**Kick-off memo: electric cargo and observation drone**

A regional health and civil-protection agency is tendering for drones to carry medical boxes between hospitals and to watch floods and fires. Its sites have small hard pads and no runway. We will offer an electric fixed-wing drone that takes off and lands vertically. Plan for 100 aircraft a year.

What it has to do:
- Carry 8 kg in the agency's box, 220 x 170 x 110 mm, loaded by one person. It must fly full or empty without ballast.
- Stay up 2.8 h without cargo, including take-off, landing and a reserve. Cruise then takes no more than 650 W.
- Run on 44.4 V packs, to suit the chargers at the stations.
- Weigh at most 30 kg without cargo, so that two people can lift it.
- Span at most 4.2 m. Taken apart for a van, no piece is longer than 2.1 m.
- Take 3 g in flight with full cargo, and a touchdown at 1 m/s.
- Hold its heading in hover in a wind of 8 m/s.
- Work in rain, from -10 to 40 °C.

The ground crew must be able to make the motors dead from a distance while navigation and radio stay alive.

The tender asks that station mechanics replace wearing parts with hand tools, and that common spares come from more than one source.

Our shop works metal, wood and plastics and builds electronics. Suppliers cover castings, mouldings, forgings, extrusions, springs, gears, coatings, rubber and carbon stock. We do not laminate shells ourselves.

---

## What the pad and the box demand

The mass budget is 22 kg without cargo. With plastic, plywood and aluminium in place of carbon I expect about 25 kg, so I size lift, legs and tilt for 33 kg at take-off, or 324 N.

- **Hover:** with the centre of mass near y 560 (from the nose tip) and rotors at y 175 and 1125, the front pair carries (1125 - 560)/950 = 59 %. That is about 97 N per front rotor and 65 N per rear one.
- **Flight:** 3 g on the outer wing gives about 315 N at 0.62 m from its joint, or 195 N m.
- **Touchdown:** the main legs carry 85 % of the weight. At 1 m/s that is 14 J, 7 J each.

## Which rotors turn forward

| Layout | Result at 33 kg |
|---|---|
| Four fixed lift rotors and a cruise propeller | A fifth motor, controller and propeller add about 0.8 kg. Yaw comes only from rotor reaction, about 2 N m for a 20 % shift of thrust. Loses. |
| All four rotors tilt | Needs two more tilt drives, at the far ends of the booms, for a cruise drag of only about 21 N. Loses. |
| Front pair tilts, rear pair stops | Two motors serve hover and cruise; the rear blades are to stop lengthwise. Chosen. |

Hover uses arms at 82° with the nose 4.6° up, so one arm can lean 8° aft and the other 8° forward. Yaw is 2 x 97 x sin 8° x 0.443 = 12 N m.

## Turning a rotor without carrying its drive outside

A drive at the arm's tip would sit in the rain, 443 mm out. Instead the whole arm turns, and both drives share one milled housing inside the nose.

Rotor weight off the tilt axis needs about 0.3 N m. A roll of 1 rad/s in hover adds at most 1.7 N m of gyroscopic torque (0.0024 kg m² x 723 rad/s). A standard servo driving directly has about 1.1 N m lasting, which is too little. A 22:52 spur pair raises it to 2.5 N m and still turns 270 x 22/52 = 114°, enough for stops at -1.5 and 91.5°.

| Axis | Needs | Has |
|---|---|---|
| Tilt | 2.0 N m | 2.5 lasting, 7 at stall |
| Front rotor | 3.2 N m in hover | 3.6 lasting, 6.3 peak |
| Rear rotor | about 0.9 kW at the shaft | 2.8 kW peak |
| Aileron, ruddervator | about 0.3 N m at 24 m/s | 0.7 lasting, 2 at stall |

The arm is a 20 x 16 tube of 7075. At 146 N, the controller's limit, its bending stress beside the outer bearing is 146 x 353/450 = 115 MPa. The bearings stand 55 mm apart and take about 1.1 and 0.95 kN, inside the static ratings of a 6904 and a 6804, about 3.7 and 2.3 kN.

## A wing that comes off at the root

A one-piece wing of 3.8 m breaks the van limit, so a seam lies 500 mm from the centre line. A 25 x 22 carbon joiner enters a sleeve in the fuselage. At 3 g it sees 195,000/614 = 318 MPa. A thinner pin sets the incidence, and one M6 bolt, reached through the hatch, locks the panel.

Outboard of the joiner, two 10 x 3 carbon caps on a plywood web take over. At the joiner's end they carry 113 N m over 31 mm, or about 120 MPa. Foam webs bonded to both skins keep the thin plastic from buckling.

## Box on the balance point, batteries ahead

The box stands at y 563, almost on the centre of mass, so full and empty fly alike. It is lowered through a top hatch into a hold 172 mm long between its stops. Two 44.4 V packs stand side by side ahead of it.

## Landing on booms

Each boom hangs from two wing frames and carries a rear rotor and a main leg. Its leg spring rises from 160 to 720 N over 30 mm and stores 13.2 J, against 7 J of motion and up to 4.1 J from the weight sinking through the stroke. A wheel that touches first meets 1/(1/28 + 0.443²/6) = 14.6 kg, with 6 kg m² of roll inertia by estimate: 7.3 J of motion and up to 4.3 J of sinking. A stroke of 24 mm would store only 9.2 J, against 10.3 J per leg when two wheels touch together. The leg's fairing stays with the boom while the wheel rises, so it ends 38 mm above the floor and keeps 8 mm at full stroke, for the squash of the tyre and a lean. Drawn down round the axle, to 19.5 mm, it would strike the pad with only 6.7 J in the spring. When new, the preload exceeds the standing load of about 137 N, so the aircraft does not sag and the forward blades keep 11 mm over the floor. Polyurethane sets under load and softens in heat, and a loss of 23 N, or 1.2 mm, uses that up: the set at 40 °C has to be measured and the rod's length chosen to suit.

At full stroke the front hanger pushes 720 x 237.5/141.5 = about 1,210 N into its frame. The frame's tip is doubled there.

## Materials and processes at 100 a year

| Pieces | Material | Process and what it asks |
|---|---|---|
| Fuselage shells, hatch, wing and tail skins | ASA, 2, 1.2 and 0.8 mm | Vacuum forming: open shapes with flat rims, so the raised wing tips are separate |
| Nose, dome, tips, legs, fairings, tail block | PA12 | Powder printing: curved shapes without moulds, with ways out for the powder |
| Frames, ribs, keels, webs | birch plywood, 3 or 6 mm | Laser: flat parts that slot together and locate each other |
| Wing core | rigid foam, 4 mm | Laser, slotted on to the ribs |
| Ailerons, ruddervators | spruce | Routed solid, straight from end to end |
| Tilt housing, motor seats | aluminium 6061 | Milled; bearing bores in line |
| Arms, booms | aluminium 7075 tube | Sawn, turned or milled, drilled, anodised |
| Tilt gear; pinion | aluminium 7075; steel C45 | Turned and hobbed |
| Servo rings, covers, horns, ears | aluminium 5052 sheet | Laser |

Bought-in carbon shells, frames and tubes would together save about 3 kg, by estimate. I keep the forming in house and accept that mass.

Motors, propellers, controllers, servos, bearings, wheels, carbon stock, avionics and packs are bought.

## Power that can die while the autopilot lives

Ideal hover power is 3.6 kW. At 56 % overall it becomes 6.4 kW, or about 145 A, which is 73 A for each 110 A battery plug. A latching switch cuts the motor bus by radio or by a button on the fuselage. The radio command has two ways to it: through the autopilot, and through a small receiver of its own on the avionics tray, which can only open the switch. Without that receiver a halted autopilot would leave only the button, close to live rotors. The avionics bus branches off ahead of the switch, fed from both packs.

Motor leads run inside arms and booms. The front ones twist along the arm, through a rubber bush. Servo and light leads pass the wing seam in a keyed plug.

## Building it, and getting back in

1. Slot and bond keels, frames and ribs into the lower shell, then close it with the upper one.
2. Lower the finished tilt unit through the hatch and fit the arms and the nose; then lower in the controllers and the avionics tray.
3. Fit booms, legs and rotors.
4. Plug in wings and tail, then batteries and hatch.

Service reverses steps 2 to 4; the shells stay bonded. With its leads parted and its key screw undone an arm pulls out. With the packs, the controllers, the nose cone and both arms off and its own screws undone, the tilt unit leaves through the hatch.

## Check against the memo

One change required below is not yet in the model: it still has the 1,954 Wh packs.

| Target | Verdict |
|---|---|
| 8 kg box, no ballast | The box fits; by estimate its middle lies within about 10 mm of the centre of mass, to be weighed; loading by one person, through a hatch 0.5 m above the pad, is to be tried |
| 2.8 h | **Missed:** 1,954 Wh, less 15 % reserve and 215 Wh for three minutes of hover, gives 2.2 h at 650 W. Before release it needs two 28 Ah packs that fit the bay: (0.85 x 2,486 - 215)/650 = 2.9 h, if the cruise test confirms the 650 W. Each must still give full thrust when nearly spent and, with dearer cells, stay at 4.3 kg, or take-off exceeds 33 kg. In the present size that is 289 Wh/kg and 674 Wh/l, against 227 and 530 for the 22 Ah packs. Which cells reach it, and still give 165 A at the end, has to be worked out with a pack maker and tried on a sample |
| 650 W cruise | To be tested: 16 N x 21 m/s at 52 % |
| 44.4 V | Met: 12 cells x 3.7 V |
| 30 kg without cargo | Met by estimate at about 25 kg, over my 22 kg budget; to be weighed |
| Span 4.2 m, pieces 2.1 m | Met: 3.8 m; fuselage with probe 1.84 m, wing with joiner 1.78 m |
| 3 g | To be tested; joiner at 318 MPa |
| Touchdown at 1 m/s | To be tested, also with one wheel first and at -10 and 40 °C: each main spring takes 13.2 J at its nominal 18.6 N/mm, against 11.1 J, or 11.6 J if its wheel touches first. The second wheel meets no more than that as long as the rotors carry the weight until it stands too; the rear leg has no spring |
| Heading in 8 m/s wind | To be tested, with 12 N m of yaw full and 12 x 25/33 = 9 N m empty |
| Rain, -10 to 40 °C | To be tested |
| Motors dead from a distance | Met but for the range, which is to be measured: a hand transmitter reaches a separate receiver on the avionics bus, which opens the switch directly, by coded command, even with the autopilot halted. At 200 m over flat ground, from a hand 1.2 m up to the receiver at 0.25 m, its 10 mW at 434 MHz arrive with 10 - 102 = -92 dBm, 13 dB above the -105 dBm that the receiver needs, before losses in both aerials. No aircraft may be handed over until it has shown this with the autopilot halted |
| Hand tools, common spares | Partly met: propellers, servos and wheels are bought and come off with hand tools. The tilt bearings are pressed in and the leg springs need a vice, so those units are exchanged whole; whether the agency agrees to that is to be asked. Bearings and screws are standard sizes; second makers of propellers, servos, motors and packs have yet to be found |
| 100 a year | Processes suit it; not costed |

Weak spots still open:
- The rear leg has no spring and touches first, because the aircraft hovers nose up. I estimate 660 N at 1 m/s. A drop test must show that it bears this; otherwise it needs a sprung strut too.
- With full cargo the wing stalls near 20 m/s, so the change to wing flight needs speed. It has yet to be flown at that weight.
- The tilt has no brake; the servo holds it. If a servo or its supply fails, the arm can swing: it needs a brake, unless the other rotors prove able to hold the aircraft.
- Nothing senses or locks the angle of the stopped rear blades. Whether they stay lengthwise in the airflow is to be tested; if not, they need a latch.
- The tail spar keeps only 1.7 mm of wall under its locking groove; the stress there under full tail load has to be worked out.

design.py (build123d, millimetres) builds the pieces and their assembly, and ends with product, the parts list, where each made piece names the folder of its shop programs. Its other words: bodies: what moves as one, the first standing still; joins: how the copies of a body hold; joints: a tree, each at 0 in the pose drawn; stops: copies that meet at the end of a range; loops: pins that close a linkage; couples: gears, screws, belts and cables; springs: their two ends; cables: drawn only; order: each copy with the way it comes from, and how far; show: about six seconds of the product at work; carries: the load of its use; yearly: how many are made in a year; spec: the ratings, loads, sizes and flows of such a product; drives: what moves each axis; tools: tool points with their payload; balances: it walks, flies, swims or balances. Part 1 of 5:

FILE: design.py
"""Tilt-rotor VTOL fixed-wing drone: blended wing root, V-tail, two tilting front rotors, two lift rotors on booms."""
import math
from bisect import bisect
from functools import cache

from build123d import *


# Airframe coordinates: x to the left wing, y aft from the nose tip, z up from the parting plane of the shells.
PARTING = 313  # above the floor; the front blades clear it by 11 at the forward stop
THRUST_Z = -14  # height of the probe and the tilt axis
SHELL, SKIN, TAIL_SKIN = 2, 1.2, 0.8
PLY = 3
BOND, BUTT, SEAM = 0.2, 0.18, 0.3  # glue line on a face and between two rims; gap between panels
TAPE_W, TAPE_T, TAPE_BOND = 22, 0.4, 0.15  # glass tape inside the seams of the shells and the leading edges; trailing edges close on a bead of resin

# Inside of the fuselage: y, half width, height over and depth under the parting plane.
BODY = ((40, 36, 26, 44), (120, 85, 77, 77), (200, 127, 117, 97), (300, 166, 152, 115), (420, 195, 175, 129), (560, 208, 177, 137), (700, 191, 159, 131),
        (850, 145, 130, 111), (1000, 96, 101, 85), (1150, 67, 76, 59), (1350, 45, 50, 37), (1550, 31, 35, 24), (1730, 22, 23, 16))
FULLNESS = 2.1  # of the sections; 2 is an ellipse
NOSE_SEAM, TAIL_ROUND, TAIL_END = 119.5, 1730, 1754
# The wing root where it flows into the fuselage: x, leading edge, trailing edge, height, depth.
BLEND = ((0, 335, 854, 122, 104), (150, 365, 835, 97, 83), (250, 394, 816, 65, 59), (340, 424, 791, 42, 35), (420, 447, 779, 30.5, 17.5), (500, 462, 776, 25.2, 9.2), (560, 463, 776, 25.2, 9.2))
FLARE = 20  # the shells run out at this angle behind the thin part of the root
FILLET = 90  # how widely root and fuselage melt into each other
BUTTOCKS = (0, 7, 13, 17, 19.5, 21, 22, 23, 24.5, 26.5, 29, 32, 36, 41, 47, 54, 62, 71, 81, 93, 107, 123, 140, 158, 177, 197, 218, 240, 264, 290, 318, 348, 380, 412, 444, 474, 500)
# Outside of the nose cone: y, half width, height, depth, z of its widest line.
NOSE = ((26, 18, 18, 18, THRUST_Z), (42, 36, 33, 32, -11), (64, 54, 49, 48, -7), (91, 71, 64, 64, -3))
BUSH_D, PROBE_D, PROBE_L, PROBE_TIP = 16, 8, 130, -81
PROBE_SCREW, PROBE_SCREW_Y = (3, 8), 16  # four set screws round the polished cone hold the probe
PROBE_BARBS = [(x, 0, PROBE_L + 8) for x in (2.2, -2.2)]
DOME_Y, DOME_Z, DOME_R, DOME_WALL = 585, -161, 83, 1.2
DOME_DRAIN = 6  # lets rain and condensate out at the lowest point

# Hatch: half of its outline; the spine and the two shoulder creases.
HATCH = ((0, 237), (38, 237), (72, 241), (98, 250), (120, 268), (140, 296), (156, 334), (165, 380), (167, 430), (164, 495), (159, 570), (155, 650), (152, 715), (149, 752),
         (143, 772), (130, 781), (105, 784), (55, 783), (0, 783))
SPINE, SHOULDER, SHOULDER_X = 4.5, 3.5, 128
RIM_OUT, RIM_IN = 8, 11
HOOK_X, HOOK_Y, HOOK_HOLES, HOOK_T, LATCH_Y = 49, 271, [(-7, 0), (7, 0)], 2.5, 734
BRACKET_X, BRACKET_Y = 60, 802
BOWS, BOW_T, BOW_DEPTH, BARB, BARB_RAMP = {"A": 345, "B": 468, "C": 595, "D": 720}, 2, 10, 1.2, 4.7  # stiffen the hatch and catch under its rim
LATCH_NECK, LATCH_THREAD, LATCH_WELL, LATCH_BOSS = 9, 6, 7, 17  # the hatch screw is captive: its neck, its thread, and the well that this rises into
TONGUE_H, TONGUE_W, TONGUE_PAD, LATCH_PAD = 8, 10, (-31, -35), (40, 779)  # the pad of a tongue bears 7 to 11 under the rim

# Outer wing, in its own plane from the seam: x, leading edge, trailing edge, height, depth (inside the skins).
WING_SEAM, DIHEDRAL = 500, 3
WING = ((0, 461, 779, 26, 10), (280, 463, 783, 25.5, 9.8), (540, 472, 784, 24.5, 9.4), (760, 488, 785, 23, 8.8), (940, 515, 785, 20.5, 8), (1114, 561, 785, 17.5, 6.8))
WING_END = WING[-1][0]  # the raised tip is a piece of its own, since the shop forms skins with a flat rim only
WING_TIP = ((1165, 579, 787, 16, 6.3, 1), (1215, 600, 790, 14.5, 5.8, 3), (1263, 626, 794, 13, 5.2, 7), (1307, 656, 800, 11, 4.5, 14),
            (1345, 689, 806, 9, 3.8, 24), (1376, 724, 811, 7, 3, 36), (1397, 758, 814, 4.5, 2, 48), (1407, 790, 814, 1.5, 0.8, 56))  # the last column is the rise
AILERON = ((518.7, 715), (1112.8, 736))  # x and y of the hinge line's ends
LIGHT_X, LIGHT_Y = 1128, 553
RIBS = {"A": PLY / 2 + SEAM, "B": 145, "C": 290, "D": 516, "E": 720, "F": 920}
# Webs of rigid structural foam, 150 kg/m3, are the core between the skins: x and y of their ends. With 45 of free skin between them, it stays smooth to 40 K over the heat of bonding
WEBS = {"A": ((4, 507), (918, 551)), "B": ((4, 543), (1103, 589)), "C": ((12, 641), (1103, 677)), "D": ((4, 684), (514, 700)), "E": ((4, 729), (514, 738))}
WEB_T, WEB_LAP, WEB_WAY, SERVO_BAY = 4, 7, (324, 352), (578, 662, 11)  # the lap is how deep a web notches a rib; web C lets the light's lead through and bridges the servo
JOINER_D, JOINER_BORE, SLEEVE_D, SLEEVE_BORE, JOINER_Y, JOINER_Z, JOINER_IN, JOINER_OUT = 25, 22, 28, 25.2, 572, 8, 340, 296  # carbon tubes
LOCK_NOSE, LOCK_BOSS, LOCK_L, WING_BOLT_AT, WING_BOLT_SEAT = 14, 22, 32, -22, 9.4  # the wing lock, from the inner end of the sleeve
WING_PIN_D, WING_PIN_Y, WING_PIN_Z, WING_PIN_IN = 8, 705, 4.5, 60
SPAR_Y, SPAR_END, CAP_W, CAP_T, SPAR_LAP, SPAR_WAY = (591, 628), WING_END - 10.2, 10, 3, 7, (378, 408)  # a plywood web between two carbon caps
PLUG_Y, PLUG_Z, PLUG_W, PLUG_H = 650, 6, 24, 10

# Tail panel, in its own plane from the centre line: x, leading edge, trailing edge, height, depth.
TAIL_ANGLE, TAIL_Z = 43, -20
TAIL = ((20, 1447, 1721, 11, 11), (200, 1480, 1718, 10.2, 10.2), (380, 1513, 1715, 8.2, 8.2), (470, 1530, 1713.5, 7, 7), (516, 1545, 1712.7, 6.1, 6.1), (546, 1576, 1712.2, 4.8, 4.8))
TAIL_TIP = ((555, 1592, 1712, 4, 4, 0), (563, 1612, 1712, 3, 3, 0), (569, 1636, 1711, 1.8, 1.8, 0), (573, 1664, 1710, 0.4, 0.4, 0))  # a cap of its own
RUDDERVATOR = ((93.7, 1652), (544.8, 1652))
TAIL_RIBS = {"A": 62, "B": 91, "C": 240, "D": 380}
TAIL_SPAR_D, TAIL_SPAR_Y, TAIL_PIN_D, TAIL_PIN_Y, TAIL_LEAD_Y, TAIL_ROD_END, TAIL_LOCK_X = 10, 1551, 6, 1618, 1585, 9, 24
TAIL_PIN_END, TAIL_SLOT, TAIL_GROOVE = 25, (7.6, 6.1), (8.4, 3.5)  # the pin goes 11 into a slot, and the lock screw into a groove right round the spar
SLIP, LEAD_IN, ROD_FIT_L = 0.04, 0.5, 40  # what comes off a shaft that slides into a reamed hole; its chamfer; the turned length of the rods

# Control linkage, the same at all four surfaces.
WING_HORN_X, TAIL_HORN_X = 640, 198
COVE, REAR_SPAR = 6.5, 14  # ahead of the hinge line: the skins' edge, the rear spar
SERVO_AHEAD, HORN, HORN_T, HORN_TAB = 72, 24, 3, (8, 28)
SERVO_X, SERVO_Y, SERVO_T = (-38, -6), (-10, 25.5), 15  # the case about its output
ROD_L, ROD_END, BALL_W = 46, 21, 6  # the pushrod; from a ball's centre to the end of its shank; width of the ball
TRAILING, PIN_DEPTH = 2, 13  # thickness of the trailing edge; how deep the hinge pins sit
COVER_X, COVER_W, COVER_L, RING_T = -17, 58, 56, 2.5
COVER_SCREWS = [(COVER_X + x, y) for x in (-25.5, 25.5) for y in (-23.5, 23.5)]
SERVO_SCREWS = [(-34, -13.5), (-34, 13.5)]

# Frames, keels and floors
FRAMES = {"Nose": 124.5, "Tilt": 205, "Battery": 345, "Front main": 547, "Rear main": 597, "Rear spar": 690, "Bay": 825, "Leg": 1113.5, "Aft leg": 1164.5, "Tail": 1380}
FRAME_T = {name: 2 * PLY if name in ("Tilt", "Rear spar") else PLY for name in FRAMES}  # the two that carry the rotors are doubled
CARRY_THROUGH = ("Front main", "Rear main", "Rear spar")
STUB_RIBS = {"Inner": -307, "Middle": -150, "Root": -PLY}  # in the wing's plane
ROOT_T = 2 * PLY  # the root rib and the tips of the front main frame take the landing, and are doubled
MORTISE_ROOM = {"Front main": PLY, "Rear main": 1.4, "Rear spar": 0}  # behind a frame's tenon in the root rib: for the doubler's tenon, and for resin, since the other two locate the rib
KEEL_X, KEEL_TOP, KEEL_LAP, RIB_LAP = 70, -73, 14, 7  # the laps are how deep keels and ribs notch a frame
FLOOR, DECK, SILL = KEEL_TOP + PLY, -10, 25  # the batteries stand on the floor and the cargo floor lies on the deck, each behind a sill
HOLD = [(122, DECK), (172, 70), (172, 200)]  # one side of the open hold in the frames that carry the wings
SLOT = PLY + BOND
NOSE_SCREWS = [(x, z) for x in (-46, 46) for z in (-46, 46)]

# Tilt drive
TILT_Y, TILT_RANGE, HOVER_TILT, STOP_LEAN = 175, 90, 82, 45  # the stops lie at -1.5 and 91.5 degrees, before the blades can reach the floor or the wing root
TUBE_D, TUBE_PLAY, TUBE_BORE, LAND_D = 20, 0.1, 16, 21.4
HOUSING_X, HOUSING_Y, HOUSING_FRONT, HOUSING_Z, POCKET_Y, POCKET_R = 90, 33, 33, 22, 29, 5.5
INNER_CHEEK, OUTER_CHEEK = (24, 34), (78, 90)
INNER_BEARING, OUTER_BEARING, PRESS, INNER_LEAD_IN = (32, 7), (37, 9), 0.02, (0.3, 1.4)  # 6804 and 6904, in N7 seats
GEAR_TEETH, PINION_TEETH, GEAR_W, GEAR_X, HUB_D, STOP_X, BACKLASH = 52, 22, 8, 48, 36, 64, 0.1  # module 1
STOP_D, STOP_L, STOP_DEPTH, KEY_SCREW, KEY_WAY = 8, 28, 7, (6, 12, 4), 8  # set screws ISO 4028 by thread, length and dog point
TAIL_SCREW = (4, 12, 2.5)
GROMMET_L, CHEEK_WAY, HUB_END, NECK_D = 6, 33, 70.5, 29
SPIGOT, PILOT_PLAY, SPACER_D = (24, 6), 0.3, 25  # the spacer's spigot in the gear, the play of its flange in the outer cheek, its face on the bearing
CENTRES = (GEAR_TEETH + PINION_TEETH) / 2
BRACKET_T, BRACKET_OUT, SPLINE_L = 3, 36, 3.6
EAR_HOLES = [(x, y) for x in (-34.85, 14.65) for y in (-5, 5)]  # standard servo, 49.5 x 10
EAR_BUSH = (4.5, 3, 7.5, 0.75)  # fills a hole of the servo's ears, and so fixes the centres of the gears: diameter and length, and those of its flange
BRACKET_SCREWS = [(29, -28.5), (-29, 28.5)]
EAR, EAR_X, EAR_T, EAR_SCREWS, TILT_WINDOW = (44, 2 * HOUSING_Z), 95, 3, [(x, z) for x in (-11, 12) for z in (-14, 14)], (94, -43)  # two ears hold the housing in the window of its frame
HOUSING_SCREWS, FRAME_SCREWS = ([(hand * (EAR_X + x), z) for hand in (-1, 1) for x, z in row] for row in (EAR_SCREWS[:2], EAR_SCREWS[2:]))
FRONT_WINDOWS, BACK_WINDOWS = {0: 32, 52: 30, -52: 30}, {0: 32, 46: 22, -46: 22}  # lighten the housing's walls: x and diameter
STAYS, STAY_L, STAY_WASHER = [(-29, -14), (29, -14)], 15, (12, 4.3, 1)  # two standoffs tie the housing to the nose frame
TEE_NUT = (5.5, 4.9, 15, 1.1)  # barrel and flange: diameter, height
RETAINERS = [(15.2, 15.2), (-15.2, -15.2)]
FAIRING_X, FAIRING_R, FAIRING_TAIL, FAIRING_BLEND = 150, 15, 56, ((-5, 10), (-1, 5), (2, 2), (5.5, -0.5))  # the blend: how far off the shell, how much wider
COLLAR_X, COLLAR_W, COLLAR_D = 153, 18, 28

# Rotors; heights count from the axis of the tube.
FRONT_X, BOOM_X, BOOM_Z, BOOM_FRONT, REAR_Y = 443, 457, -29, 440, 1125
MOTOR_D, MOTOR_PCD, PROP_PCD, PROP_SEAT, PROP_HUB, BELL_SKIRT = 92, 35, 20, 54, 16, 9.5
FRONT_STACK, REAR_STACK = 25, 18  # heights of the stators
SEAT_BOTTOM, SEAT_FLOOR, SEAT_TOP, DISH_D, SHAFT_ROOM, LEAD_Z = -7, -3.5, 6, 86, 16, 0.4
VENT_D, VENT_PCD, VENTS, SEAT_LOCK_X = 10, 74, 12, 59  # air for the motor; the screw that keys the seat to its tube
SOCKET_D, SOCKET, TUBE_END, LUGS, LUG_Z, LUG_FOOT, LUG_W, LUG_R = 25, (51, 96), 54, (73, 89), -16, -12.5, 14, 5.5
SEAT_SLIT, SAW_D, SAW_AT, SLIT = 1.5, 50, (78, -33), 2  # slits of the seat and of the clamps
SPINNER_D, SPINNER_Z, SPINNER_WALL, NOTCH_W, NOTCH_TOP, BACKPLATE_T, PLATE_D, PLATE_T = 80, (45, 55, 115), 1.5, 31, 75, 2, 30, 3
SPINNER_CURVE = (25, 86)
# Blades: radius, chord, pitch angle, thickness, rise.
FRONT_BLADE = ((10, 22, 0, 13, 0), (34, 24, 20, 11, 1), (62, 34, 36, 8, 1), (98, 40, 28, 6, 0), (140, 38, 21, 5, 0), (188, 32, 16, 4, 0), (238, 24, 13, 3, 0), (286, 14, 11, 1.6, 0))
REAR_BLADE = ((10, 22, 0, 13, 0), (36, 30, 18, 11, 1), (68, 44, 26, 8, 0), (108, 52, 19, 6, 0), (156, 46, 13, 4.5, 1), (210, 36, 10, 3.5, 2), (266, 25, 8, 2.5, 3), (323, 14, 6.5, 1.6, 4))
PARKED = (0, 0, 3, 0)
HANGER_W, HANGER_T, HANGER_HEAD, HANGER_Z, HANGER_PITCH = 30, 10, (70, 14), 34, (-28, -10, 10, 28)
BOOM_LEAD_Y, LEAD_WAY = 625, 9

# Legs: z, middle x, middle y, chord, thickness.
WHEEL_D, WHEEL_W = 60, 20
AXLE_Z = WHEEL_D / 2 - PARTING
POD_D, POD, POD_BOLT_Y, POD_SEAT = 28, (420, 492), 459, 12.5
MAIN_LEG = ((BOOM_Z - 6, 0, POD_BOLT_Y, 48, 19), (-110, 0, 453.9, 42, 19), (-185, 0, 449, 36, 18.6), (-240, 0, 445.5, 28, 18.2), (AXLE_Z, 0, 443, 20, 18))
STRUT_D, STRUT_FOOT, STRUT_FLAT, STRUT_BOLT = 12, 7, 4.4, 3.2  # a sprung strut inside each main leg carries it: how far it reaches past the axle, its flat for the wheel, its cross hole
# The leg springs give 160 N as fitted, against 140 N of standing load, and 720 N at the end of the stroke: 3.3 g from a touchdown at 1 m/s while the rotors carry the weight; at 1.5 m/s they reach the stop
STROKE, BARREL_D, BARREL_BORE, GUIDED, SLIDER_PLAY, LEG_PIN, LEG_SPRING = 30, 15, 161, 38, 0.08, (3, 16, 8), (10, 132)  # the pin: diameter, length, height over the barrel's mouth; the spring: diameter, free length
REAR_LEG = ((-64, 0, 1139, 40, 15.6), (-120, 0, 1159, 38, 16), (-180, 6, 1180, 34, 17), (-232, 17, 1199, 30, 18), (AXLE_Z, 19, 1212, 23, 17.4))
LEG_Y, LEG_BLOCK, LEG_SOCKET, LEG_SCREW = (FRAMES["Leg"] + FRAMES["Aft leg"]) / 2, (16, 42, -66, -18), (28, -8), (0, 1126, -58)
LEG_RUN_OUT, LEG_THROAT = (12, 30, 5.5), 16  # where the rear leg's block ends inside its blade: width, length, corner; the radius under the block's nose
AXLE_D, AXLE_BUSH, AXLE_HUB, AXLE_BOSS = 8, 12, 24, 18

# Equipment
# The batteries stand side by side. A parcel is lowered in behind them, on to the centre of mass at y 560, a tenth of the chord ahead of the neutral point.
BATTERY, BATTERY_X, BATTERY_Y, BULKHEAD_Y, BULKHEAD_SILL = (97, 125, 152), 52, 410, 475.5, 70
CARGO, CARGO_Y, CARGO_STRAPS, CARGO_STOP, STRAP_W = (220, 170, 110), 563, (512, 625), 6, 20
FLOOR_W = 2 * BATTERY_X + BATTERY[0]
PLATE_SCREWS, BOSS_W = [(x, y) for x in (-KEEL_X - 8, KEEL_X + 8) for y in (-18, 40)], 16 - PLY - BOND
PLATE_Y, CONTROLLER_T, ESC, ESC_FAN, ESC_X, ESC_PITCH = 278, 2, (34, 66, 16), (30, 30, 10), (19, -19, 57, -57), 50
FAN, FAN_T, FAN_BORE, FAN_Y, FAN_Z, FAN_HOLES = 60, 15, 57, 295, -100, [(x, y) for x in (-25, 25) for y in (-25, 25)]
BOARD, BOARD_HOLES, STANDOFF = (146, 112, 1.6), [(x, y) for x in (-38, 38) for y in (-46, 46)], 40
# On the board: the posts of the main switch (plus, then minus) and its feet, the controllers' leads either side of each, the four regulators, the sockets.
SWITCH, SWITCH_Y, SWITCH_POST, SWITCH_POSTS = (64, 40, 18), 10, 8, [(x, y) for y in (18, 1.5) for x in (8.5, -8.5)]
SWITCH_PIN, POST_HOLE, SWITCH_FEET = (5, 3.5), 5.3, [(x, y) for y in (17, 0) for x in (27, -27)]
ESC_PAD_Y, LEAD_X, RAILS, SOCKET_Y = 47, 8, {"12 V": 54, "left tilt": 18, "right tilt": -18, "5 V": -54}, -47
BOARD_SOCKETS = {"lights": (62, SOCKET_Y), "radio": (50, SOCKET_Y), "fan": (62, -39), "left tilt": (18, SOCKET_Y), "right tilt": (-18, SOCKET_Y), "autopilot": (-56, SOCKET_Y), "servo supply": (-63, 0),
                 "backup": (1, SOCKET_Y), "left pack": (65, 14), "right pack": (-65, 14)}
TRAY_Y, TRAY, UNIT_X, UNIT_PITCH, DAMPERS = 750, (240, 100), 94, 50, [(x, y) for x in (-20, 20) for y in (-42, 42)]
TRAY_SCREWS, SUPPLY, SUPPLY_AT, RADAR_LEAD_Y = [(x, y) for x in (8 - KEEL_X, KEEL_X - 8) for y in (-36, 12)], (24, 44, 14), (-42, 22), 610
BACKUP, BACKUP_AT = (20, 36, 12), (42, 22)
CUT_OFF, CUT_OFF_AT, CUT_OFF_HOLES = (32, 12, 10), (98, 43.5), [(-11, 0), (11, 0)]  # the receiver that opens the main switch stands behind the radio
RADAR_Z, RADAR_HOLES, SENSOR_Z, SENSOR_PITCH = -180, [(-33, 0), (33, 0)], -56, 22
PITCH = {2: 0.4, 2.5: 0.45, 3: 0.5, 4: 0.7, 5: 0.8, 6: 1}
CLEAR = {2: 2.4, 2.5: 2.9, 3: 3.4, 4: 4.5, 5: 5.5, 6: 6.6}
COUNTERSINK = 6.8  # for M3
UP, DOWN = (Align.CENTER, Align.CENTER, Align.MIN), (Align.CENTER, Align.CENTER, Align.MAX)


# ---------------------------------------------------------------- Lofting

@cache
def curve(rows):
    """A natural cubic spline through the rows: gives their other columns at any value of the first."""
    xs, steps = [r[0] for r in rows], [b[0] - a[0] for a, b in zip(rows, rows[1:])]
    columns = []
    for ys in list(zip(*rows))[1:]:
        bends = [0.0] * len(rows)
        for _ in range(40):
            for k in range(1, len(rows) - 1):
                kink = (ys[k + 1] - ys[k]) / steps[k] - (ys[k] - ys[k - 1]) / steps[k - 1]
                bends[k] = (6 * kink - steps[k - 1] * bends[k - 1] - steps[k] * bends[k + 1]) / (2 * (steps[k - 1] + steps[k]))
        columns.append((ys, bends))

    def at(x):
        k = min(max(bisect(xs, x) - 1, 0), len(steps) - 1)
        b = (x - xs[k]) / steps[k]
        a = 1 - b
        return [a * ys[k] + b * ys[k + 1] + ((a**3 - a) * m[k] + (b**3 - b) * m[k + 1]) * steps[k] ** 2 / 6 for ys, m in columns]
    return at


body_row = curve(BODY)
blend_row = curve(tuple((-x, *rest) for x, *rest in BLEND[:0:-1]) + BLEND)


def spaced(a, b, steps):
    return [a + (b - a) * k / steps for k in range(steps + 1)]


def crowded(a, b, steps):
    """Values from a to b that crowd at both ends, where a section turns fastest."""
    return [(a + b) / 2 - (b - a) / 2 * math.cos(math.pi * k / steps) for k in range(steps + 1)]


def ramp(v, a, b):
    t = min(max((v - a) / (b - a), 0), 1)
    return t * t * (3 - 2 * t)


# A form gives the square of a skin's inner height over (side 1) or under (side -1) its parting plane, and is negative outside its plan.
def aerofoil(y, leading, trailing):
    u = (y - leading) / (trailing - leading)
    return 6.6 * u * (1 - u) * (abs(1 - u) + 0.02)


def fuselage_form(x, y, side):
    half, height, depth = body_row(min(max(y, BODY[0][0]), TAIL_END + 10))
    ends = (max(y - TAIL_ROUND, 0) / (TAIL_END - TAIL_ROUND)) ** 2 + (max(90 - y, 0) / 40) ** 2
    hull = height**2 * (1 - abs(x / half) ** FULLNESS - ends)
    leading, trailing, up, down = blend_row(x)
    root = up**2 * aerofoil(y, leading, trailing)
    square = max(hull, root) + FILLET**2 * math.log1p(math.exp(-abs(hull - root) / FILLET**2))
    share = math.exp((hull - square) / FILLET**2)
    return square if side > 0 else square * (share * depth / height + (1 - share) * down / up) ** 2


def hatch_form(x, y, side):
    spine = SPINE * math.exp(-((x / 16) ** 2)) * ramp(y, 270, 400) * ramp(y, 720, 560)
    shoulder = SHOULDER * ramp(abs(x), SHOULDER_X + 7, SHOULDER_X - 7) * ramp(y, 310, 430) * ramp(y, 765, 680)
    return (math.sqrt(max(fuselage_form(x, y, side), 0)) + spine + shoulder) ** 2


def panel_form(rows):
    row = curve(rows)

    def form(x, y, side):
        leading, trailing, up, down = row(x)[:4]
        return (up if side > 0 else down) ** 2 * aerofoil(y, leading, trailing)
    return form


wing_form, tail_form = panel_form(WING), panel_form(TAIL)


def edge_between(inside, near, far):
    """The last value on the way from near to far at which inside() is still positive."""
    if inside(far) > 0:
        return far
    for _ in range(26):
        middle = (near + far) / 2
        near, far = (middle, far) if inside(middle) > 0 else (near, middle)
    return near


def height(form, x, y, side):
    return side * math.sqrt(max(form(x, y, side), 0))


def normal(form, x, y, side):
    return Vector(form(x - 0.01, y, side) - form(x + 0.01, y, side), form(x, y - 0.01, side) - form(x, y + 0.01, side), 0.04 * height(form, x, y, side)).normalized()


def skin_point(form, x, y, side, out=0.0):
    return Vector(x, y, height(form, x, y, side)) + normal(form, x, y, side) * out


def depth_under(form, x, y, z):
    """How far a point lies inside the skin."""
    side = 1 if z >= 0 else -1
    square = form(x, y, side)
    return (square - z * z) / math.hypot((form(x + 0.01, y, side) - square) / 0.01, (form(x, y + 0.01, side) - square) / 0.01, 2 * z, 1e-6)


def chordwise(form, x, side, out, middle, steps, flat=True):
    """Points of the skin's section at x, from the leading to the trailing edge, moved out along the normal."""
    front, back = (edge_between(lambda y: form(x, y, 1), middle, far) for far in (40, 1790))
    points = []
    for k, y in enumerate(crowded(front, back, steps)):
        way, between = normal(form, x, y, side), 0 < k < steps
        points.append(Vector(x, y, side * max(abs(height(form, x, y, side)) * between, BUTT / 2)) + Vector(0 if flat else way.X, way.Y, way.Z * between).normalized() * out)
    return points


def surface(grid, tolerance=0.2):
    return Face.make_surface_from_array_of_points(grid, tolerance, min_deg=3, max_deg=3)


def slab(outer, inner):
    """The solid between two surfaces."""
    rims = []
    for a, b in zip(outer.edges(), inner.edges()):
        rim = Wire([a, Edge.make_line(a @ 1, b @ 1), b, Edge.make_line(b @ 0, a @ 0)])
        rims.append(Face(rim) if min(rim.bounding_box().size) < 1e-3 else Face.make_surface_from_curves(a, b))
    solid = Solid(Shell([outer, inner, *rims]))
    return solid if solid.volume > 0 else Solid(solid.wrapped.Reversed())


def flare(x):
    """How far aft a shell's trailing edge runs for each millimetre that it falls."""
    return ramp(abs(x), 218, 348) / math.tan(math.radians(FLARE))


@cache
def fuselage_surface(side, out):
    rows = []
    for x in sorted({*BUTTOCKS, *(-x for x in BUTTOCKS)}):
        row = chordwise(fuselage_form, x, side, out, 620, 56, flat=abs(x) == WING_SEAM)
        row[-2] += ((row[-3] + row[-1]) / 2 - row[-2]) * (flare(x) / flare(WING_SEAM))
        for before, point in zip(row[-10:], row[-9:]):
            point.Y = max(point.Y, before.Y + side * (before.Z - point.Z) * flare(x))
        rows.append(row)
    return surface(rows)


@cache
def hatch_surface(form, out):
    return surface([[skin_point(form, x, y, 1, out) for y in spaced(222 + 125 * (x / 179) ** 4, 800, 30)] for x in spaced(-179, 179, 90)], 0.05)


@cache
def panel_surface(form, start, end, middle, side, out):
    return surface([chordwise(form, x, side, out, middle, 60) for x in spaced(start, end, 30)], 0.05)


def wing_surface(side, out):
    return panel_surface(wing_form, SEAM, WING_END - BUTT, 680, side, out)


def tail_surface(side, out):
    return panel_surface(tail_form, TAIL[0][0], TAIL[-1][0] - BUTT, 1640, side, out)


def hull(front, back, gap):
    """The room inside the fuselage between two stations, gap smaller all round."""
    rings = []
    for y in spaced(front, back, 4):
        turns = [(math.cos(t), math.sin(t)) for t in spaced(0, 2 * math.pi, 36)[:-1]]
        radii = [edge_between(lambda r: depth_under(fuselage_form, r * c, y, r * s) - gap, 5, 200) for c, s in turns]
        rings.append(Wire([Edge.make_spline([(r * c, y, r * s) for r, (c, s) in zip(radii, turns)], periodic=True, parameters=list(range(37)))]))
    return Solid.make_loft(rings)


def former(form, place, near, far, middle=None, thick=PLY, steps=40, gap=BOND):
    """The outline of a plate that stands at place inside a skin, from near to far along its own x, a glue line clear of the skin on both faces."""
    plane = Plane(place)
    axes = list(zip(plane.origin, plane.x_dir, plane.y_dir, plane.z_dir))

    def inside(u, v):
        return min(depth_under(form, *(o + u * a + v * b + w * c for o, a, b, c in axes)) for w in (-thick / 2, thick / 2)) - gap
    middle = (near + far) / 2 if middle is None else middle
    start, end = (edge_between(lambda u: inside(u, 0), middle, limit) for limit in (near, far))
    top, bottom = ([(u, edge_between(lambda v: inside(u, v), 0, reach)) for u in crowded(start, end, steps)] for reach in (200, -200))
    if start == near:
        edges = [Edge.make_spline(top), Edge.make_line(top[-1], bottom[-1]), Edge.make_spline(bottom), Edge.make_line(bottom[0], top[0])]
    elif end == far:
        edges = [Edge.make_spline(bottom[:0:-1] + [(start, 0)] + top[1:]), Edge.make_line(top[-1], bottom[-1])]
    else:
        edges = [Edge.make_spline([(start, 0), *top[1:-1], (end, 0), *bottom[-2:0:-1]], periodic=True)]
    face = Face(Wire(edges))
    return face if face.normal_at().Z > 0 else -face


def seam_tape(form, inner, outer, steps, bond=TAPE_BOND):
    """A tape that lies inside a skin across its seam, which runs between the lines inner and outer of the plan."""
    plan = lambda t, s: Vector(inner[0]) * (1 - t) * (1 - s) + Vector(inner[1]) * t * (1 - s) + Vector(outer[0]) * (1 - t) * s + Vector(outer[1]) * t * s
    sections = []
    for t in spaced(0, 1, steps):
        seam = plan(t, edge_between(lambda s: form(*tuple(plan(t, s))[:2], 1), 0, 1))
        inward, rows = (plan(t, 0) - seam).normalized(), []
        for side in (1, -1):
            point = lambda u: skin_point(form, *tuple(seam + inward * u)[:2], side)
            reaches = [edge_between(lambda u: arc - (point(u) - seam).length, 0, TAPE_W) for arc in (0, 0.7, 1.6, 3, 5, 8, TAPE_W / 2)]
            rows.append([(*tuple(seam + inward * u)[:2], side) for u in reaches])
        sections.append(rows[0][:0:-1] + rows[1])
    wires = []
    for section in sections:
        plane = Plane(Vector(section[6][:2]), z_dir=(Vector(section[0][:2]) - Vector(section[6][:2])).cross(Vector(0, 0, 1)))
        lines = []
        for depth in (bond, bond + TAPE_T):
            ways = [normal(form, *spot) for spot in section]
            ways = [way - plane.z_dir * way.dot(plane.z_dir) for way in ways]
            lines.append(Edge.make_spline([skin_point(form, *spot) - way * (depth / way.dot(way)) for spot, way in zip(section, ways)], parameters=list(range(len(section)))))
        wires.append(Wire([lines[0], Edge.make_line(lines[0] @ 1, lines[1] @ 1), lines[1], Edge.make_line(lines[1] @ 0, lines[0] @ 0)]))
    return Solid.make_loft(wires)


def hatch_outline(out):
    points = [Vector(p) for p in HATCH] + [Vector(-x, y) for x, y in HATCH[-2:0:-1]]
    line = Edge.make_spline(points, periodic=True)
    stretches = [spaced(k / 16, (k + 1) / 16, 8) for k in range(16)]
    return Face(Wire([Edge.make_spline([line @ t + (line % t).cross(Vector(0, 0, 1)) * out for t in ts], [line % ts[0], line % ts[-1]]) for ts in stretches]))


def tip_section(x, leading, trailing, up, down, rise, out, last=1.0):
    """A closed aerofoil, out larger all round, up to the part last of its chord."""
    form = panel_form(((x - 1, leading, trailing, up, down), (x + 1, leading, trailing, up, down)))
    halves = [[p + Vector(0, 0, rise) for p in chordwise(form, x, side, out, (leading + trailing) / 2, 18)] for side in (1, -1)]
    count = min(round(math.acos(1 - 2 * last) / math.pi * 18), 17)
    line = Edge.make_spline(halves[0][count:0:-1] + halves[1][:count + 1], parameters=list(range(2 * count + 1)))
    return Wire([line, Edge.make_line(line @ 1, line @ 0)])


# ---------------------------------------------------------------- Places

def aim(origin, z_dir, x_dir=None):
    return Location(Plane(origin, x_dir=x_dir, z_dir=z_dir))


def both(*places, even="y"):
    """The places on the left, then their mirror images, for a piece that is symmetric along its own axis even, or mirrored across it."""
    flip = lambda v: Vector(-v.X, v.Y, v.Z)
    planes = [Plane(p) for p in places]
    return [*places, *(aim(flip(p.origin), flip(p.z_dir) * (-1 if even == "z" else 1), flip(p.x_dir) * (-1 if even == "x" else 1)) for p in planes)]


def on_skin(x, y, side, out=SHELL, form=fuselage_form):
    """A place on the fuselage: z along the outward normal, x aft."""
    way = normal(form, x, y, side)
    return aim(skin_point(form, x, y, side, out), way, Vector(0, 1, 0) - way * way.Y)


def under(place, radius, wall=SHELL, form=fuselage_form):
    """The place inside the wall under that one, facing inward, where a flat of that radius bears."""
    rim = [(place * Rot(0, 0, turn) * Pos(radius, 0, -SHELL)).position for turn in range(0, 360, 45)]
    return place * Pos(0, 0, -wall - 0.06 + min(0, *(depth_under(form, *p) for p in rim))) * FLIP


def hinge_end(form, x, y, skin):
    """A control surface's hinge point at x, and the radius of its nose there."""
    top, bottom = height(form, x, y, 1), height(form, x, y, -1)
    return Vector(x, y, (top + bottom) / 2), (top - bottom) / 2 + skin


def along_hinge(form, ends, skin, x):
    """The place on the hinge line at x: its own x along the hinge, y aft."""
    a, b = (hinge_end(form, *end, skin)[0] for end in ends)
    way = (b - a).normalized()
    return aim(a + (b - a) * ((x - a.X) / (b.X - a.X)), Vector(0, 0, 1) - way * way.Z, way)


def servo_floor(form, hinge):
    """The place of a servo's cover: on the inside of the lower skin, ahead of the horn."""
    middle, reach = -SERVO_AHEAD + sum(SERVO_Y) / 2, COVER_L / 2 + 6
    rises = []
    for y in (middle - reach, middle + reach):
        corners = [(hinge * Pos(COVER_X + x, y)).position for x in (-reach, reach)]
        rises.append(max(height(form, p.X, p.Y, -1) - p.Z for p in corners) + 0.1)
    return hinge * Pos(0, middle, sum(rises) / 2) * Rot(math.degrees(math.atan2(rises[1] - rises[0], 2 * reach)), 0, 0)


FLIP = Rot(180, 0, 0)
ACROSS = Plane.YZ.location  # a rib, or anything round whose axis runs along the span
AIR = Pos(0, 0, PARTING)
LEFT_WING = Pos(WING_SEAM, 0, 0) * Rot(0, -DIHEDRAL, 0)
LEFT_TAIL = Pos(0, 0, TAIL_Z) * Rot(0, -TAIL_ANGLE, 0)
TILT = Pos(0, TILT_Y, THRUST_Z)
aileron_at = lambda x: along_hinge(wing_form, AILERON, SKIN, x)
ruddervator_at = lambda x: along_hinge(tail_form, RUDDERVATOR, TAIL_SKIN, x)
SPAR_RUN = Vector(WING_END, SPAR_Y[1] - SPAR_Y[0]).normalized()
SPAR = aim((0, SPAR_Y[0], 0), (SPAR_RUN.Y, -SPAR_RUN.X, 0), SPAR_RUN)
STRUT = aim((0, POD_BOLT_Y, BOOM_Z), (0, POD_BOLT_Y - MAIN_LEG[-1][2], BOOM_Z - AXLE_Z), (1, 0, 0))
STRUT_L = math.hypot(POD_BOLT_Y - MAIN_LEG[-1][2], BOOM_Z - AXLE_Z)  # from the boom's axis to the axle
BARREL_END = WHEEL_D / 2 + STROKE + 3 - STRUT_L  # along the strut, clear of the wheel at the end of the stroke
SLIDER_TOP, SPRING_SEAT = BARREL_END + GUIDED, BARREL_END + BARREL_BORE
web_y = lambda name, x: WEBS[name][0][1] + (WEBS[name][1][1] - WEBS[name][0][1]) * (x - WEBS[name][0][0]) / (WEBS[name][1][0] - WEBS[name][0][0])
web_at = lambda name: aim((0, web_y(name, 0), 0), (web_y(name, 1) - web_y(name, 0), -1, 0), (1, web_y(name, 1) - web_y(name, 0), 0))
web_lap = lambda name, x: height(wing_form, x, web_y(name, x), 1) - WEB_LAP  # the height at which a web and a rib meet in their slots
frame_at = lambda name: Pos(0, FRAMES[name], 0) * Plane.XZ.location
beside = lambda name, side: FRAMES[name] + side * (FRAME_T[name] + BOND) / 2  # a glue line ahead of or behind a frame
WING_HINGE, TAIL_HINGE = aileron_at(WING_HORN_X), ruddervator_at(TAIL_HORN_X)
WING_COVER, TAIL_COVER = servo_floor(wing_form, WING_HINGE), servo_floor(tail_form, TAIL_HINGE)
HANGER_SCREWS = [(x, HANGER_Z) for x in HANGER_PITCH]
HUNG = ("Front main", "Rear spar")
DOUBLER = frame_at("Front main") * Pos(0, 0, -PLY)
HANGER_Y = [FRAMES[name] - (FRAME_T[name] + HANGER_T) / 2 for name in HUNG]
GNSS_SEATS = [on_skin(0, y, 1) for y in (181, 1060)]
BRACKET_SEATS = both(on_skin(BRACKET_X, BRACKET_Y, 1))
BUTTON_SEAT = on_skin(62, 976, 1)
LATCH_SEAT = on_skin(0, LATCH_Y, 1, form=hatch_form)
BOSSES = [p * FLIP for p in (*(under(p, 6) for p in BRACKET_SEATS), under(LATCH_SEAT, 6, SKIN, hatch_form))]
HOOK_SEATS = both(on_skin(HOOK_X, HOOK_Y, 1))
TONGUES = [under(p, 12, SKIN) for p in HOOK_SEATS]
WHIP_SEAT, ROD_SEAT = on_skin(0, 1691, -1), on_skin(403, 620, -1)
DOME_SEATS = [on_skin(x, DOME_Y + y, -1) for x in (-45, 45) for y in (-55, 55)]
lock_point = lambda z: (LEFT_TAIL * Pos(TAIL_LOCK_X, TAIL_SPAR_Y, z)).position
LOCK_DEPTH = -edge_between(lambda z: depth_under(fuselage_form, *lock_point(z)), 0, -40)
LOCK_SEATS = both(LEFT_TAIL * Pos(TAIL_LOCK_X, TAIL_SPAR_Y, -LOCK_DEPTH - SHELL) * FLIP)

# Drilled holes of the shells and the hatch: place (outside, facing out), diameter, depth.
TAIL_WAYS = [(p, d) for y, d in ((TAIL_SPAR_Y, TAIL_SPAR_D), (TAIL_LEAD_Y, 7), (TAIL_PIN_Y, TAIL_PIN_D)) for p in both(LEFT_TAIL * Pos(55, y, 0) * ACROSS)]
UPPER_HOLES = [*((p, 6.5, 5) for p in GNSS_SEATS), *((p, CLEAR[4], 5) for p in BRACKET_SEATS), (BUTTON_SEAT, 12.2, 5), *((p, d + 2, 35) for p, d in TAIL_WAYS)]
LOWER_HOLES = [*((p, TUBE_D + 2, 40) for p in both(TILT * Pos(130, 0, 0) * ACROSS)), (WHIP_SEAT, 6.5, 5), (ROD_SEAT, 6.5, 5), *((p, CLEAR[3], 5) for p in DOME_SEATS),
               *((p, CLEAR[5], 5) for p in LOCK_SEATS), (on_skin(0, RADAR_LEAD_Y, -1), 12, 5), *((p, 14, 5) for p in both(on_skin(BOOM_X, BOOM_LEAD_Y, -1)))]
HATCH_HOLES = [(LATCH_SEAT, 5, 4), *((p * Pos(*hole), CLEAR[2.5], 4) for p in HOOK_SEATS for hole in HOOK_HOLES)]
# Routed openings of the lower shell: x, y, width, length. The hangers, the rear leg, the outlet of the fan and the inlet behind the avionics
LOWER_SLOTS = [*((x, y, HANGER_W + 3, HANGER_T + 2) for x in (BOOM_X, -BOOM_X) for y in HANGER_Y), (0, LEG_Y, LEG_BLOCK[0] + 2, LEG_BLOCK[1] + 2),
               *((x, FAN_Y, 8, 40) for x in (-18, -6, 6, 18)), *((x, 880, 8, 40) for x in (-32, -16, 0, 16, 32))]
SLOT_R = 3


# ---------------------------------------------------------------- Features

def bore(places, d, depth, above=0.0):
    """A hole down from each place of the part being built."""
    with Locations(*[(p if isinstance(p, Location) else Pos(*p)) * Pos(0, 0, above) for p in places]):
        Cylinder(d / 2, depth + above, align=DOWN, mode=Mode.SUBTRACT)


def tapped(places, d, depth):
    """A blind thread, and the tap drill's hole under it."""
    bore(places, d, depth)
    bore(places, d - PITCH[d], depth + 3 * PITCH[d])


def boss(places, d, length):
    with Locations(*places):
        Cylinder(d / 2, length, align=DOWN)


def turned(*profile):
    """A round piece from its half section: (radius, z) points."""
    with BuildPart() as part:
        with BuildSketch(Plane.XZ):
            Polygon(*profile, align=None)
        revolve(axis=Axis.Z)
    return part.part


def tube(d, inner, length):
    with BuildPart() as part:
        with BuildSketch():
            Circle(d / 2)
            if inner:
                Circle(inner / 2, mode=Mode.SUBTRACT)
        extrude(amount=length)
    return part.part


def lead_in(places, d, width=0.4, depth=0.4):
    """A chamfer in the mouth of a bore."""
    with Locations(*places):
        Cone(d / 2, d / 2 + width, depth, align=DOWN, mode=Mode.SUBTRACT)


def fitted_end(d, length, play=SLIP):
    """The half section of a shaft's end that slides into a reamed hole d."""
    r = (d - play) / 2
    return [(r - LEAD_IN, 0), (r, LEAD_IN), (r, length), (d / 2, length + LEAD_IN)]


def rod(d, inner, length, fit):
    return turned((inner / 2, 0), *fitted_end(d, fit), (d / 2, length), (inner / 2, length))


def plate(sketch, thick=PLY):
    with BuildPart() as part:
        add(sketch)
        extrude(amount=thick / 2, both=True, dir=(0, 0, 1))
    return part.part


def window(x0, x1, y0, y1, radius=0.0):
    """An opening in the sketch being built."""
    with Locations(((x0 + x1) / 2, (y0 + y1) / 2)):
        if radius:
            RectangleRounded(abs(x1 - x0), abs(y1 - y0), radius, mode=Mode.SUBTRACT)
        else:
            Rectangle(abs(x1 - x0), abs(y1 - y0), mode=Mode.SUBTRACT)


def holes(points, d):
    with Locations(*points):
        Circle(d / 2, mode=Mode.SUBTRACT)


def circle_of(d, count=4, start=45):
    return [(d / 2 * math.cos(math.radians(start + 360 * k / count)), d / 2 * math.sin(math.radians(start + 360 * k / count))) for k in range(count)]


def mirrored(left):
    with BuildPart() as part:
        add(left)
        mirror(about=Plane.YZ, mode=Mode.REPLACE)
    return part.part


# ---------------------------------------------------------------- Fuselage

def shell(side, drilled):
    with BuildPart() as part:
        add(slab(fuselage_surface(side, SHELL), fuselage_surface(side, 0)))
        Box(400, 2 * NOSE_SEAM, 400, mode=Mode.SUBTRACT)
        if side > 0:
            extrude(hatch_outline(2 * SEAM), amount=250, dir=(0, 0, 1), mode=Mode.SUBTRACT)
            with Locations(*both(LEFT_WING * Pos(20 - SEAM, 620, 0))):
                Box(40, 400, 100, mode=Mode.SUBTRACT)
        else:
            with BuildSketch():
                for x, y, width, length in LOWER_SLOTS:
                    with Locations((x, y)):
                        RectangleRounded(width, length, SLOT_R)
            extrude(amount=-200, mode=Mode.SUBTRACT)
        add([p * Rot(0, 0, 30) * Solid.make_cylinder(d / 2, depth + 2, Plane.XY.offset(-depth)) for p, d, depth in drilled], mode=Mode.SUBTRACT)
    return part.part


def make_upper_shell():
    return shell(1, UPPER_HOLES)


def make_lower_shell():
    return shell(-1, LOWER_HOLES)


@cache
def make_left_front_seam_tape():
    return seam_tape(fuselage_form, ((0, 218), (494, 700)), ((300, 218), (494, 300)), 44, 0.22)


@cache
def make_left_rear_seam_tape():
    return seam_tape(fuselage_form, ((0, 830), (0, 1534)), ((300, 830), (100, 1534)), 44)


def make_hatch():
    with BuildPart() as part:
        add(slab(hatch_surface(hatch_form, SHELL), hatch_surface(hatch_form, SHELL - SKIN)))
        extrude(hatch_outline(0), amount=250, dir=(0, 0, 1), mode=Mode.INTERSECT)
        add([p * Solid.make_cylinder(d / 2, depth + 2, Plane.XY.offset(-depth)) for p, d, depth in HATCH_HOLES], mode=Mode.SUBTRACT)
    return part.part


def make_hatch_rim():
    """The ledge that the hatch lies on, bonded under the opening"""
    with BuildPart() as part:
        add(slab(hatch_surface(fuselage_form, -BOND), hatch_surface(fuselage_form, -BOND - SKIN)))
        extrude(hatch_outline(RIM_OUT), amount=250, dir=(0, 0, 1), mode=Mode.INTERSECT)
        extrude(hatch_outline(-RIM_IN), amount=250, dir=(0, 0, 1), mode=Mode.SUBTRACT)
    return part.part


def make_hatch_gasket():
    """Bought foam tape, as the hatch squeezes it"""
    with BuildPart() as part:
        add(slab(hatch_surface(fuselage_form, SHELL - SKIN), hatch_surface(fuselage_form, -BOND)))
        extrude(hatch_outline(-2), amount=250, dir=(0, 0, 1), mode=Mode.INTERSECT)
        extrude(hatch_outline(-8), amount=250, dir=(0, 0, 1), mode=Mode.SUBTRACT)
    return part.part


def make_hatch_bow(name):
    """Bonded across the hatch. A barb at each end snaps under the rim, and the bow is its spring: 6 to 16 N/mm, against 3 N of gasket and suction in cruise"""
    faces, opening = [BOWS[name] + side * BOW_T / 2 for side in (-1, 1)], hatch_outline(-RIM_IN)
    edge = min(edge_between(lambda x: opening.is_inside((x, y, 0)), 0, 200) for y in faces)
    below = lambda x, depth, form=fuselage_form: (x, edge_between(lambda z: min(depth_under(form, x, y, z) for y in faces) - depth, 0, 200))
    end, foot, rim = edge - SEAM, edge + BARB - BARB_RAMP, BOND + SKIN + BOND / 4
    top, bottom = [below(x, SKIN - SHELL + BOND / 4, hatch_form) for x in spaced(-end, end, 80)], [below(x, BOW_DEPTH) for x in spaced(-foot, foot, 30)]
    with BuildSketch() as sketch:
        with BuildLine():
            Spline(*top)
            Spline(*bottom)
            for k, hand in ((0, -1), (-1, 1)):
                Polyline(top[k], below(hand * end, rim), below(hand * (edge + BARB), rim), bottom[k])
        make_face()
    return plate(sketch.sketch, BOW_T)


def make_hook_plate():
    with BuildSketch() as sketch:
        RectangleRounded(26, 12, 3)
        holes(HOOK_HOLES, 2.5)
    return plate(sketch.sketch, HOOK_T)


def make_hatch_tongue():
    """Its pad bears under the rim, and keeps the gasket squeezed at the front of the hatch"""
    clear = lambda x, z: min(depth_under(fuselage_form, *(TONGUES[0] * Pos(x, y, z)).position) for y in (-TONGUE_W / 2, TONGUE_W / 2)) - BOND - SKIN
    heel, toe = ((x, edge_between(lambda z: clear(x, z), TONGUE_H, 0)) for x in TONGUE_PAD)
    with BuildPart() as part:
        with BuildSketch(Plane.XZ):
            Polygon((11, 0), (11, TONGUE_H), (toe[0] - 4, TONGUE_H), (toe[0] - 4, toe[1] + 2), toe, heel, (heel[0] + 4, heel[1] + 1), (-11, heel[1] + 1), (-11, 0), align=None)
        extrude(amount=TONGUE_W / 2, both=True)
        bore([(*hole, TONGUE_H) for hole in HOOK_HOLES], CLEAR[2.5], TONGUE_H)
    return part.part


def make_latch_bracket():
    """Carries the thread of the hatch screw; two pads bear under the rim when the hatch pulls"""
    with BuildPart() as part:
        boss(BOSSES, 12, LATCH_BOSS)
        boss([under(p, 4, SHELL + BOND + SKIN) * FLIP for p in both(on_skin(*LATCH_PAD, 1))], 8, 12)
        for a, b in zip(BOSSES, BOSSES[1:] + BOSSES[:1]):
            start, end = ((p * Pos(0, 0, -10.5)).position for p in (a, b))
            with Locations(aim((start + end) / 2, end - start)):
                Cylinder(5, (end - start).length)
        bore(BOSSES[:2], 5, LATCH_BOSS)
        bore(BOSSES[2:], 6, LATCH_BOSS)
        bore(BOSSES[2:], 7.2, LATCH_WELL)
    return part.part


def nose_section(y, half, up, down, middle, less=0.0):
    points = []
    for t in spaced(0, 2 * math.pi, 32)[:-1]:
        rise = math.copysign(math.sqrt(max(1 - abs(math.cos(t)) ** FULLNESS, 0)), math.sin(t))
        points.append(((half - less) * math.cos(t), y, middle + rise * ((up if rise > 0 else down) - less)))
    return Wire([Edge.make_spline(points, periodic=True, parameters=list(range(33)))])


def make_nose_cone():
    seam, back = NOSE_SEAM - SEAM, FRAMES["Nose"] - PLY / 2
    opening = body_row(seam)
    rows = [*NOSE, (seam, *(v + 1.1 * SHELL for v in opening), 0)]
    seats = [aim((x, back, z), (0, 1, 0)) for x, z in NOSE_SCREWS]
    with BuildPart() as part:
        add(Solid.make_loft([nose_section(*row) for row in rows]))
        add(Solid.make_loft([nose_section(*row, less) for row, less in zip(rows[1:], (2.6, 2.1, 1.9, 3.8))]), mode=Mode.SUBTRACT)
        with BuildSketch(Plane.XZ.offset(-back)):  # the spigot that enters the shells
            add(Plane.XZ.to_local_coords(Face(nose_section(0, *opening, 0, SEAM))))
            add(Plane.XZ.to_local_coords(Face(nose_section(0, *opening, 0, 4))), mode=Mode.SUBTRACT)
            for x, z in NOSE_SCREWS:
                SlotCenterPoint((1.06 * x, 1.06 * z), (x, z), 10)
        extrude(amount=back - seam + 0.8)
        boss(seats, 9, 9)
        bore(seats, 4, 9)
        bore([aim((0, NOSE[0][0], THRUST_Z), (0, -1, 0))], BUSH_D + BOND, 20)
    return part.part


BUSH_L, BUSH_R = NOSE[0][0], NOSE[0][1] - 0.5

BUSH_PROFILE = [(PROBE_D / 2 + 0.05, 0), (PROBE_D / 2 + 1.2, 0), (BUSH_R, BUSH_L - 1), (BUSH_R, BUSH_L), (BUSH_D / 2, BUSH_L), (BUSH_D / 2, BUSH_L + 15.5), (BUSH_D / 2 - 0.5, BUSH_L + 16),
                (PROBE_D / 2 + 0.05, BUSH_L + 16)]
PROBE_SEATS = [Rot(0, 0, turn) * aim((BUSH_R, 0, PROBE_SCREW_Y), (1, 0, 0)) for turn in range(0, 360, 90)]


def make_nose_bush():
    """The polished cone round the probe; z runs aft from its tip."""
    with BuildPart() as part:
        add(turned(*BUSH_PROFILE))
        bore(PROBE_SEATS, PROBE_SCREW[0], BUSH_R)
    return part.part


def make_belly_dome():
    belly = surface([[skin_point(fuselage_form, x, y, -1, SHELL + BOND) for y in spaced(DOME_Y - 100, DOME_Y + 100, 10)] for x in spaced(-100, 100, 10)], 0.02)
    with BuildPart() as part:
        with BuildSketch(Plane.XZ.offset(-DOME_Y)):
            with BuildLine():
                for r in (DOME_R, DOME_R - DOME_WALL):
                    CenterArc((0, DOME_Z), r, -90, 90)
                    Line((r, DOME_Z), (r, -110))
                Line((0, DOME_Z - DOME_R), (0, DOME_Z - DOME_R + DOME_WALL))
                Line((DOME_R, -110), (DOME_R - DOME_WALL, -110))
            make_face()
        revolve(axis=Axis((0, DOME_Y, 0), (0, 0, 1)))
        bore([(0, DOME_Y, DOME_Z)], DOME_DRAIN, DOME_R + DOME_WALL)
        with BuildSketch(Plane((0, DOME_Y, RADAR_Z))):  # the shelf of the radar altimeter
            Circle(DOME_R - 3.5)
            Rectangle(2 * DOME_R, 64, mode=Mode.INTERSECT)
            RectangleRounded(46, 46, 5, mode=Mode.SUBTRACT)
            for hand in (1, -1):
                window(hand * 42, hand * 70, -24, 24, 5)
            holes(RADAR_HOLES, 4)
        extrude(amount=-5)
        for seat in DOME_SEATS:
            with Locations(Pos(0, DOME_Y, seat.position.Z + 4) * Rot(0, 0, math.degrees(math.atan2(seat.position.Y - DOME_Y, seat.position.X))) * Pos(DOME_R - 10.5, 0, 0)):
                Box(19.6, 10, 13, align=DOWN)
        add(Solid.extrude(belly, (0, 0, 60)), mode=Mode.SUBTRACT)
        bore([p * Pos(0, 0, 0.4) * FLIP for p in DOME_SEATS], 4, 12, 2)
    return part.part


# ---------------------------------------------------------------- Frames

@cache
def frame_outline(name):
    return former(fuselage_form, frame_at(name), -WING_SEAM, WING_SEAM, thick=FRAME_T[name], steps=70 if name in CARRY_THROUGH else 40, gap=BOND / 2)


def keel_lap(name):
    """The height at which a keel and a frame meet in their slots."""
    return height(fuselage_form, KEEL_X, FRAMES[name], -1) + KEEL_LAP


def rib_lap(rib, name):
    """The same for a rib of the wing root, in the wing's plane."""
    root = (LEFT_WING * Pos(STUB_RIBS[rib], 0, 0)).position
    return height(fuselage_form, root.X, FRAMES[name], 1) - root.Z - RIB_LAP


def tenon(name):
    """Bottom and top of a frame's tenon in the root rib."""
    return [part * height(fuselage_form, WING_SEAM, FRAMES[name], side) for part, side in ((0.3, -1), (0.65, 1))]


def cut_tenon(name, hand):
    """The end of the frame being sketched, in the wing's plane."""
    bottom, top = tenon(name)
    for start, z0, z1 in ((ROOT_T + BOND / 2, -50, bottom), (SEAM, bottom, top), (ROOT_T + BOND / 2, top, 50)):
        window(-hand * start, hand * 30, z0, z1)


def keel_slots(name):
    for x in (-KEEL_X, KEEL_X):
        window(x - SLOT / 2, x + SLOT / 2, -200, keel_lap(name))


def tape_notches(name):
    reach = TAPE_W / 2 + 1
    edge = min(edge_between(lambda x: depth_under(fuselage_form, x, beside(name, side), -reach) - 1, 0, 300) for side in (-1, 1))
    for hand in (1, -1):
        window(hand * edge, hand * 300, -reach, reach)


def make_nose_frame():
    with BuildSketch() as sketch:
        add(frame_outline("Nose"))
        with Locations((0, 18)):
            Ellipse(58, 34, mode=Mode.SUBTRACT)
        holes([(x, THRUST_Z + z) for x, z in STAYS], CLEAR[4])
        holes([*NOSE_SCREWS, (-SENSOR_PITCH / 2, SENSOR_Z), (SENSOR_PITCH / 2, SENSOR_Z)], CLEAR[3])
    return plate(sketch.sketch)


def make_tilt_frame():
    """A ring, through which the whole tilt unit slides aft and leaves by the hatch."""
    (half, bottom), top = TILT_WINDOW, THRUST_Z + HOUSING_Z
    with BuildSketch() as sketch:
        add(frame_outline("Tilt"))
        with BuildLine():
            arch = EllipticalCenterArc((0, top), half, 92, start_angle=0, arc_size=180)
            Polyline(arch @ 1, (-half, bottom), (-58, bottom), (-50, KEEL_TOP), (50, KEEL_TOP), (58, bottom), (half, bottom), arch @ 0)
        make_face(mode=Mode.SUBTRACT)
        holes([(x, THRUST_Z + z) for x, z in FRAME_SCREWS], TEE_NUT[0])
    return plate(sketch.sketch, FRAME_T["Tilt"])


def make_battery_frame():
    """Closes the room under the controller plate, so that the fan draws its air past the controllers."""
    side = [(92, KEEL_TOP + SILL), (108, KEEL_TOP), (150, -25), (150, 30), (130, 55), (200, 55), (200, 200)]
    with BuildSketch() as sketch:
        add(frame_outline("Battery"))
        Polygon(*side, *((-x, z) for x, z in side[::-1]), align=None, mode=Mode.SUBTRACT)
        keel_slots("Battery")
        tape_notches("Battery")
    return plate(sketch.sketch)


def carry_through(name):
    """A frame that runs from one wing seam to the other, under the cargo."""
    with BuildSketch() as sketch:
        add(frame_outline(name))
        add(rounded([*HOLD, *((-x, z) for x, z in HOLD[::-1])], 10), mode=Mode.SUBTRACT)
        window(-52, 52, -100, -38, 16)
        keel_slots(name)
        for hand in (1, -1):
            window(hand * 86, hand * 130, -68, -36, 12)  # for the cables
            window(hand * 215, hand * 290, -22, 26, 20)
            with Locations(Pos(hand * WING_SEAM, 0) * Rot(0, 0, hand * DIHEDRAL)):
                for rib in ("Inner", "Middle"):
                    window(hand * STUB_RIBS[rib] - SLOT / 2, hand * STUB_RIBS[rib] + SLOT / 2, rib_lap(rib, name), 200)
                cut_tenon(name, hand)
            if name != "Rear main":
                holes([(hand * BOOM_X + x, BOOM_Z + z) for x, z in HANGER_SCREWS], CLEAR[4])
    return plate(sketch.sketch, FRAME_T[name])


def make_front_main_frame():
    return carry_through("Front main")


def make_frame_doubler():
    """Bonded behind a tip of the front main frame and to both shells, from the middle rib into the root rib, under the screws of the hanger."""
    with BuildSketch() as sketch:
        add(former(fuselage_form, DOUBLER, WING_SEAM + STUB_RIBS["Middle"] - 10, WING_SEAM, gap=BOND / 2))
        with Locations(Pos(WING_SEAM, 0) * Rot(0, 0, DIHEDRAL)):
            window(-200, STUB_RIBS["Middle"] + SLOT / 2, -100, 100)
            cut_tenon("Front main", 1)
        holes([(BOOM_X + x, BOOM_Z + z) for x, z in HANGER_SCREWS], CLEAR[4])
    return plate(sketch.sketch)


def make_rear_main_frame():
    return carry_through("Rear main")


def make_rear_spar_frame():
    return carry_through("Rear spar")


def make_bay_frame():
    with BuildSketch() as sketch:
        add(frame_outline("Bay"))
        with Locations((0, 17)):
            Ellipse(134, 107, mode=Mode.SUBTRACT)
        holes([(hand * 178, 3) for hand in (1, -1)], 60)
    return plate(sketch.sketch)


def leg_frame(name, half_width, half_height):
    with BuildSketch() as sketch:
        add(frame_outline(name))
        with Locations((0, LEG_SOCKET[1] + half_height)):
            Ellipse(half_width, half_height, mode=Mode.SUBTRACT)
        tape_notches(name)
    return plate(sketch.sketch)


def make_leg_frame():
    return leg_frame("Leg", 50, 37)


def make_aft_leg_frame():
    return leg_frame("Aft leg", 45, 34)


def make_tail_frame():
    with BuildSketch() as sketch:
        add(frame_outline("Tail"))
        with Locations((0, 6)):
            Circle(30, mode=Mode.SUBTRACT)
        tape_notches("Tail")
    return plate(sketch.sketch)


def make_keel():
    with BuildSketch() as sketch:
        add(former(fuselage_form, Pos(KEEL_X, 0, 0) * ACROSS, beside("Tilt", 1), beside("Bay", -1)))
        window(0, 1000, KEEL_TOP, 300)
        for name in ("Battery", *CARRY_THROUGH):
            window(beside(name, -1), beside(name, 1), keel_lap(name), 0)
        window(BATTERY_Y - STRAP_W / 2 - 3, BATTERY_Y + STRAP_W / 2 + 3, KEEL_TOP - 2, 0)
        window(BULKHEAD_Y + 10, beside("Rear spar", -1), -108, 0)
        window(380, 465, -108, KEEL_TOP - 12, 11)
    return plate(sketch.sketch)
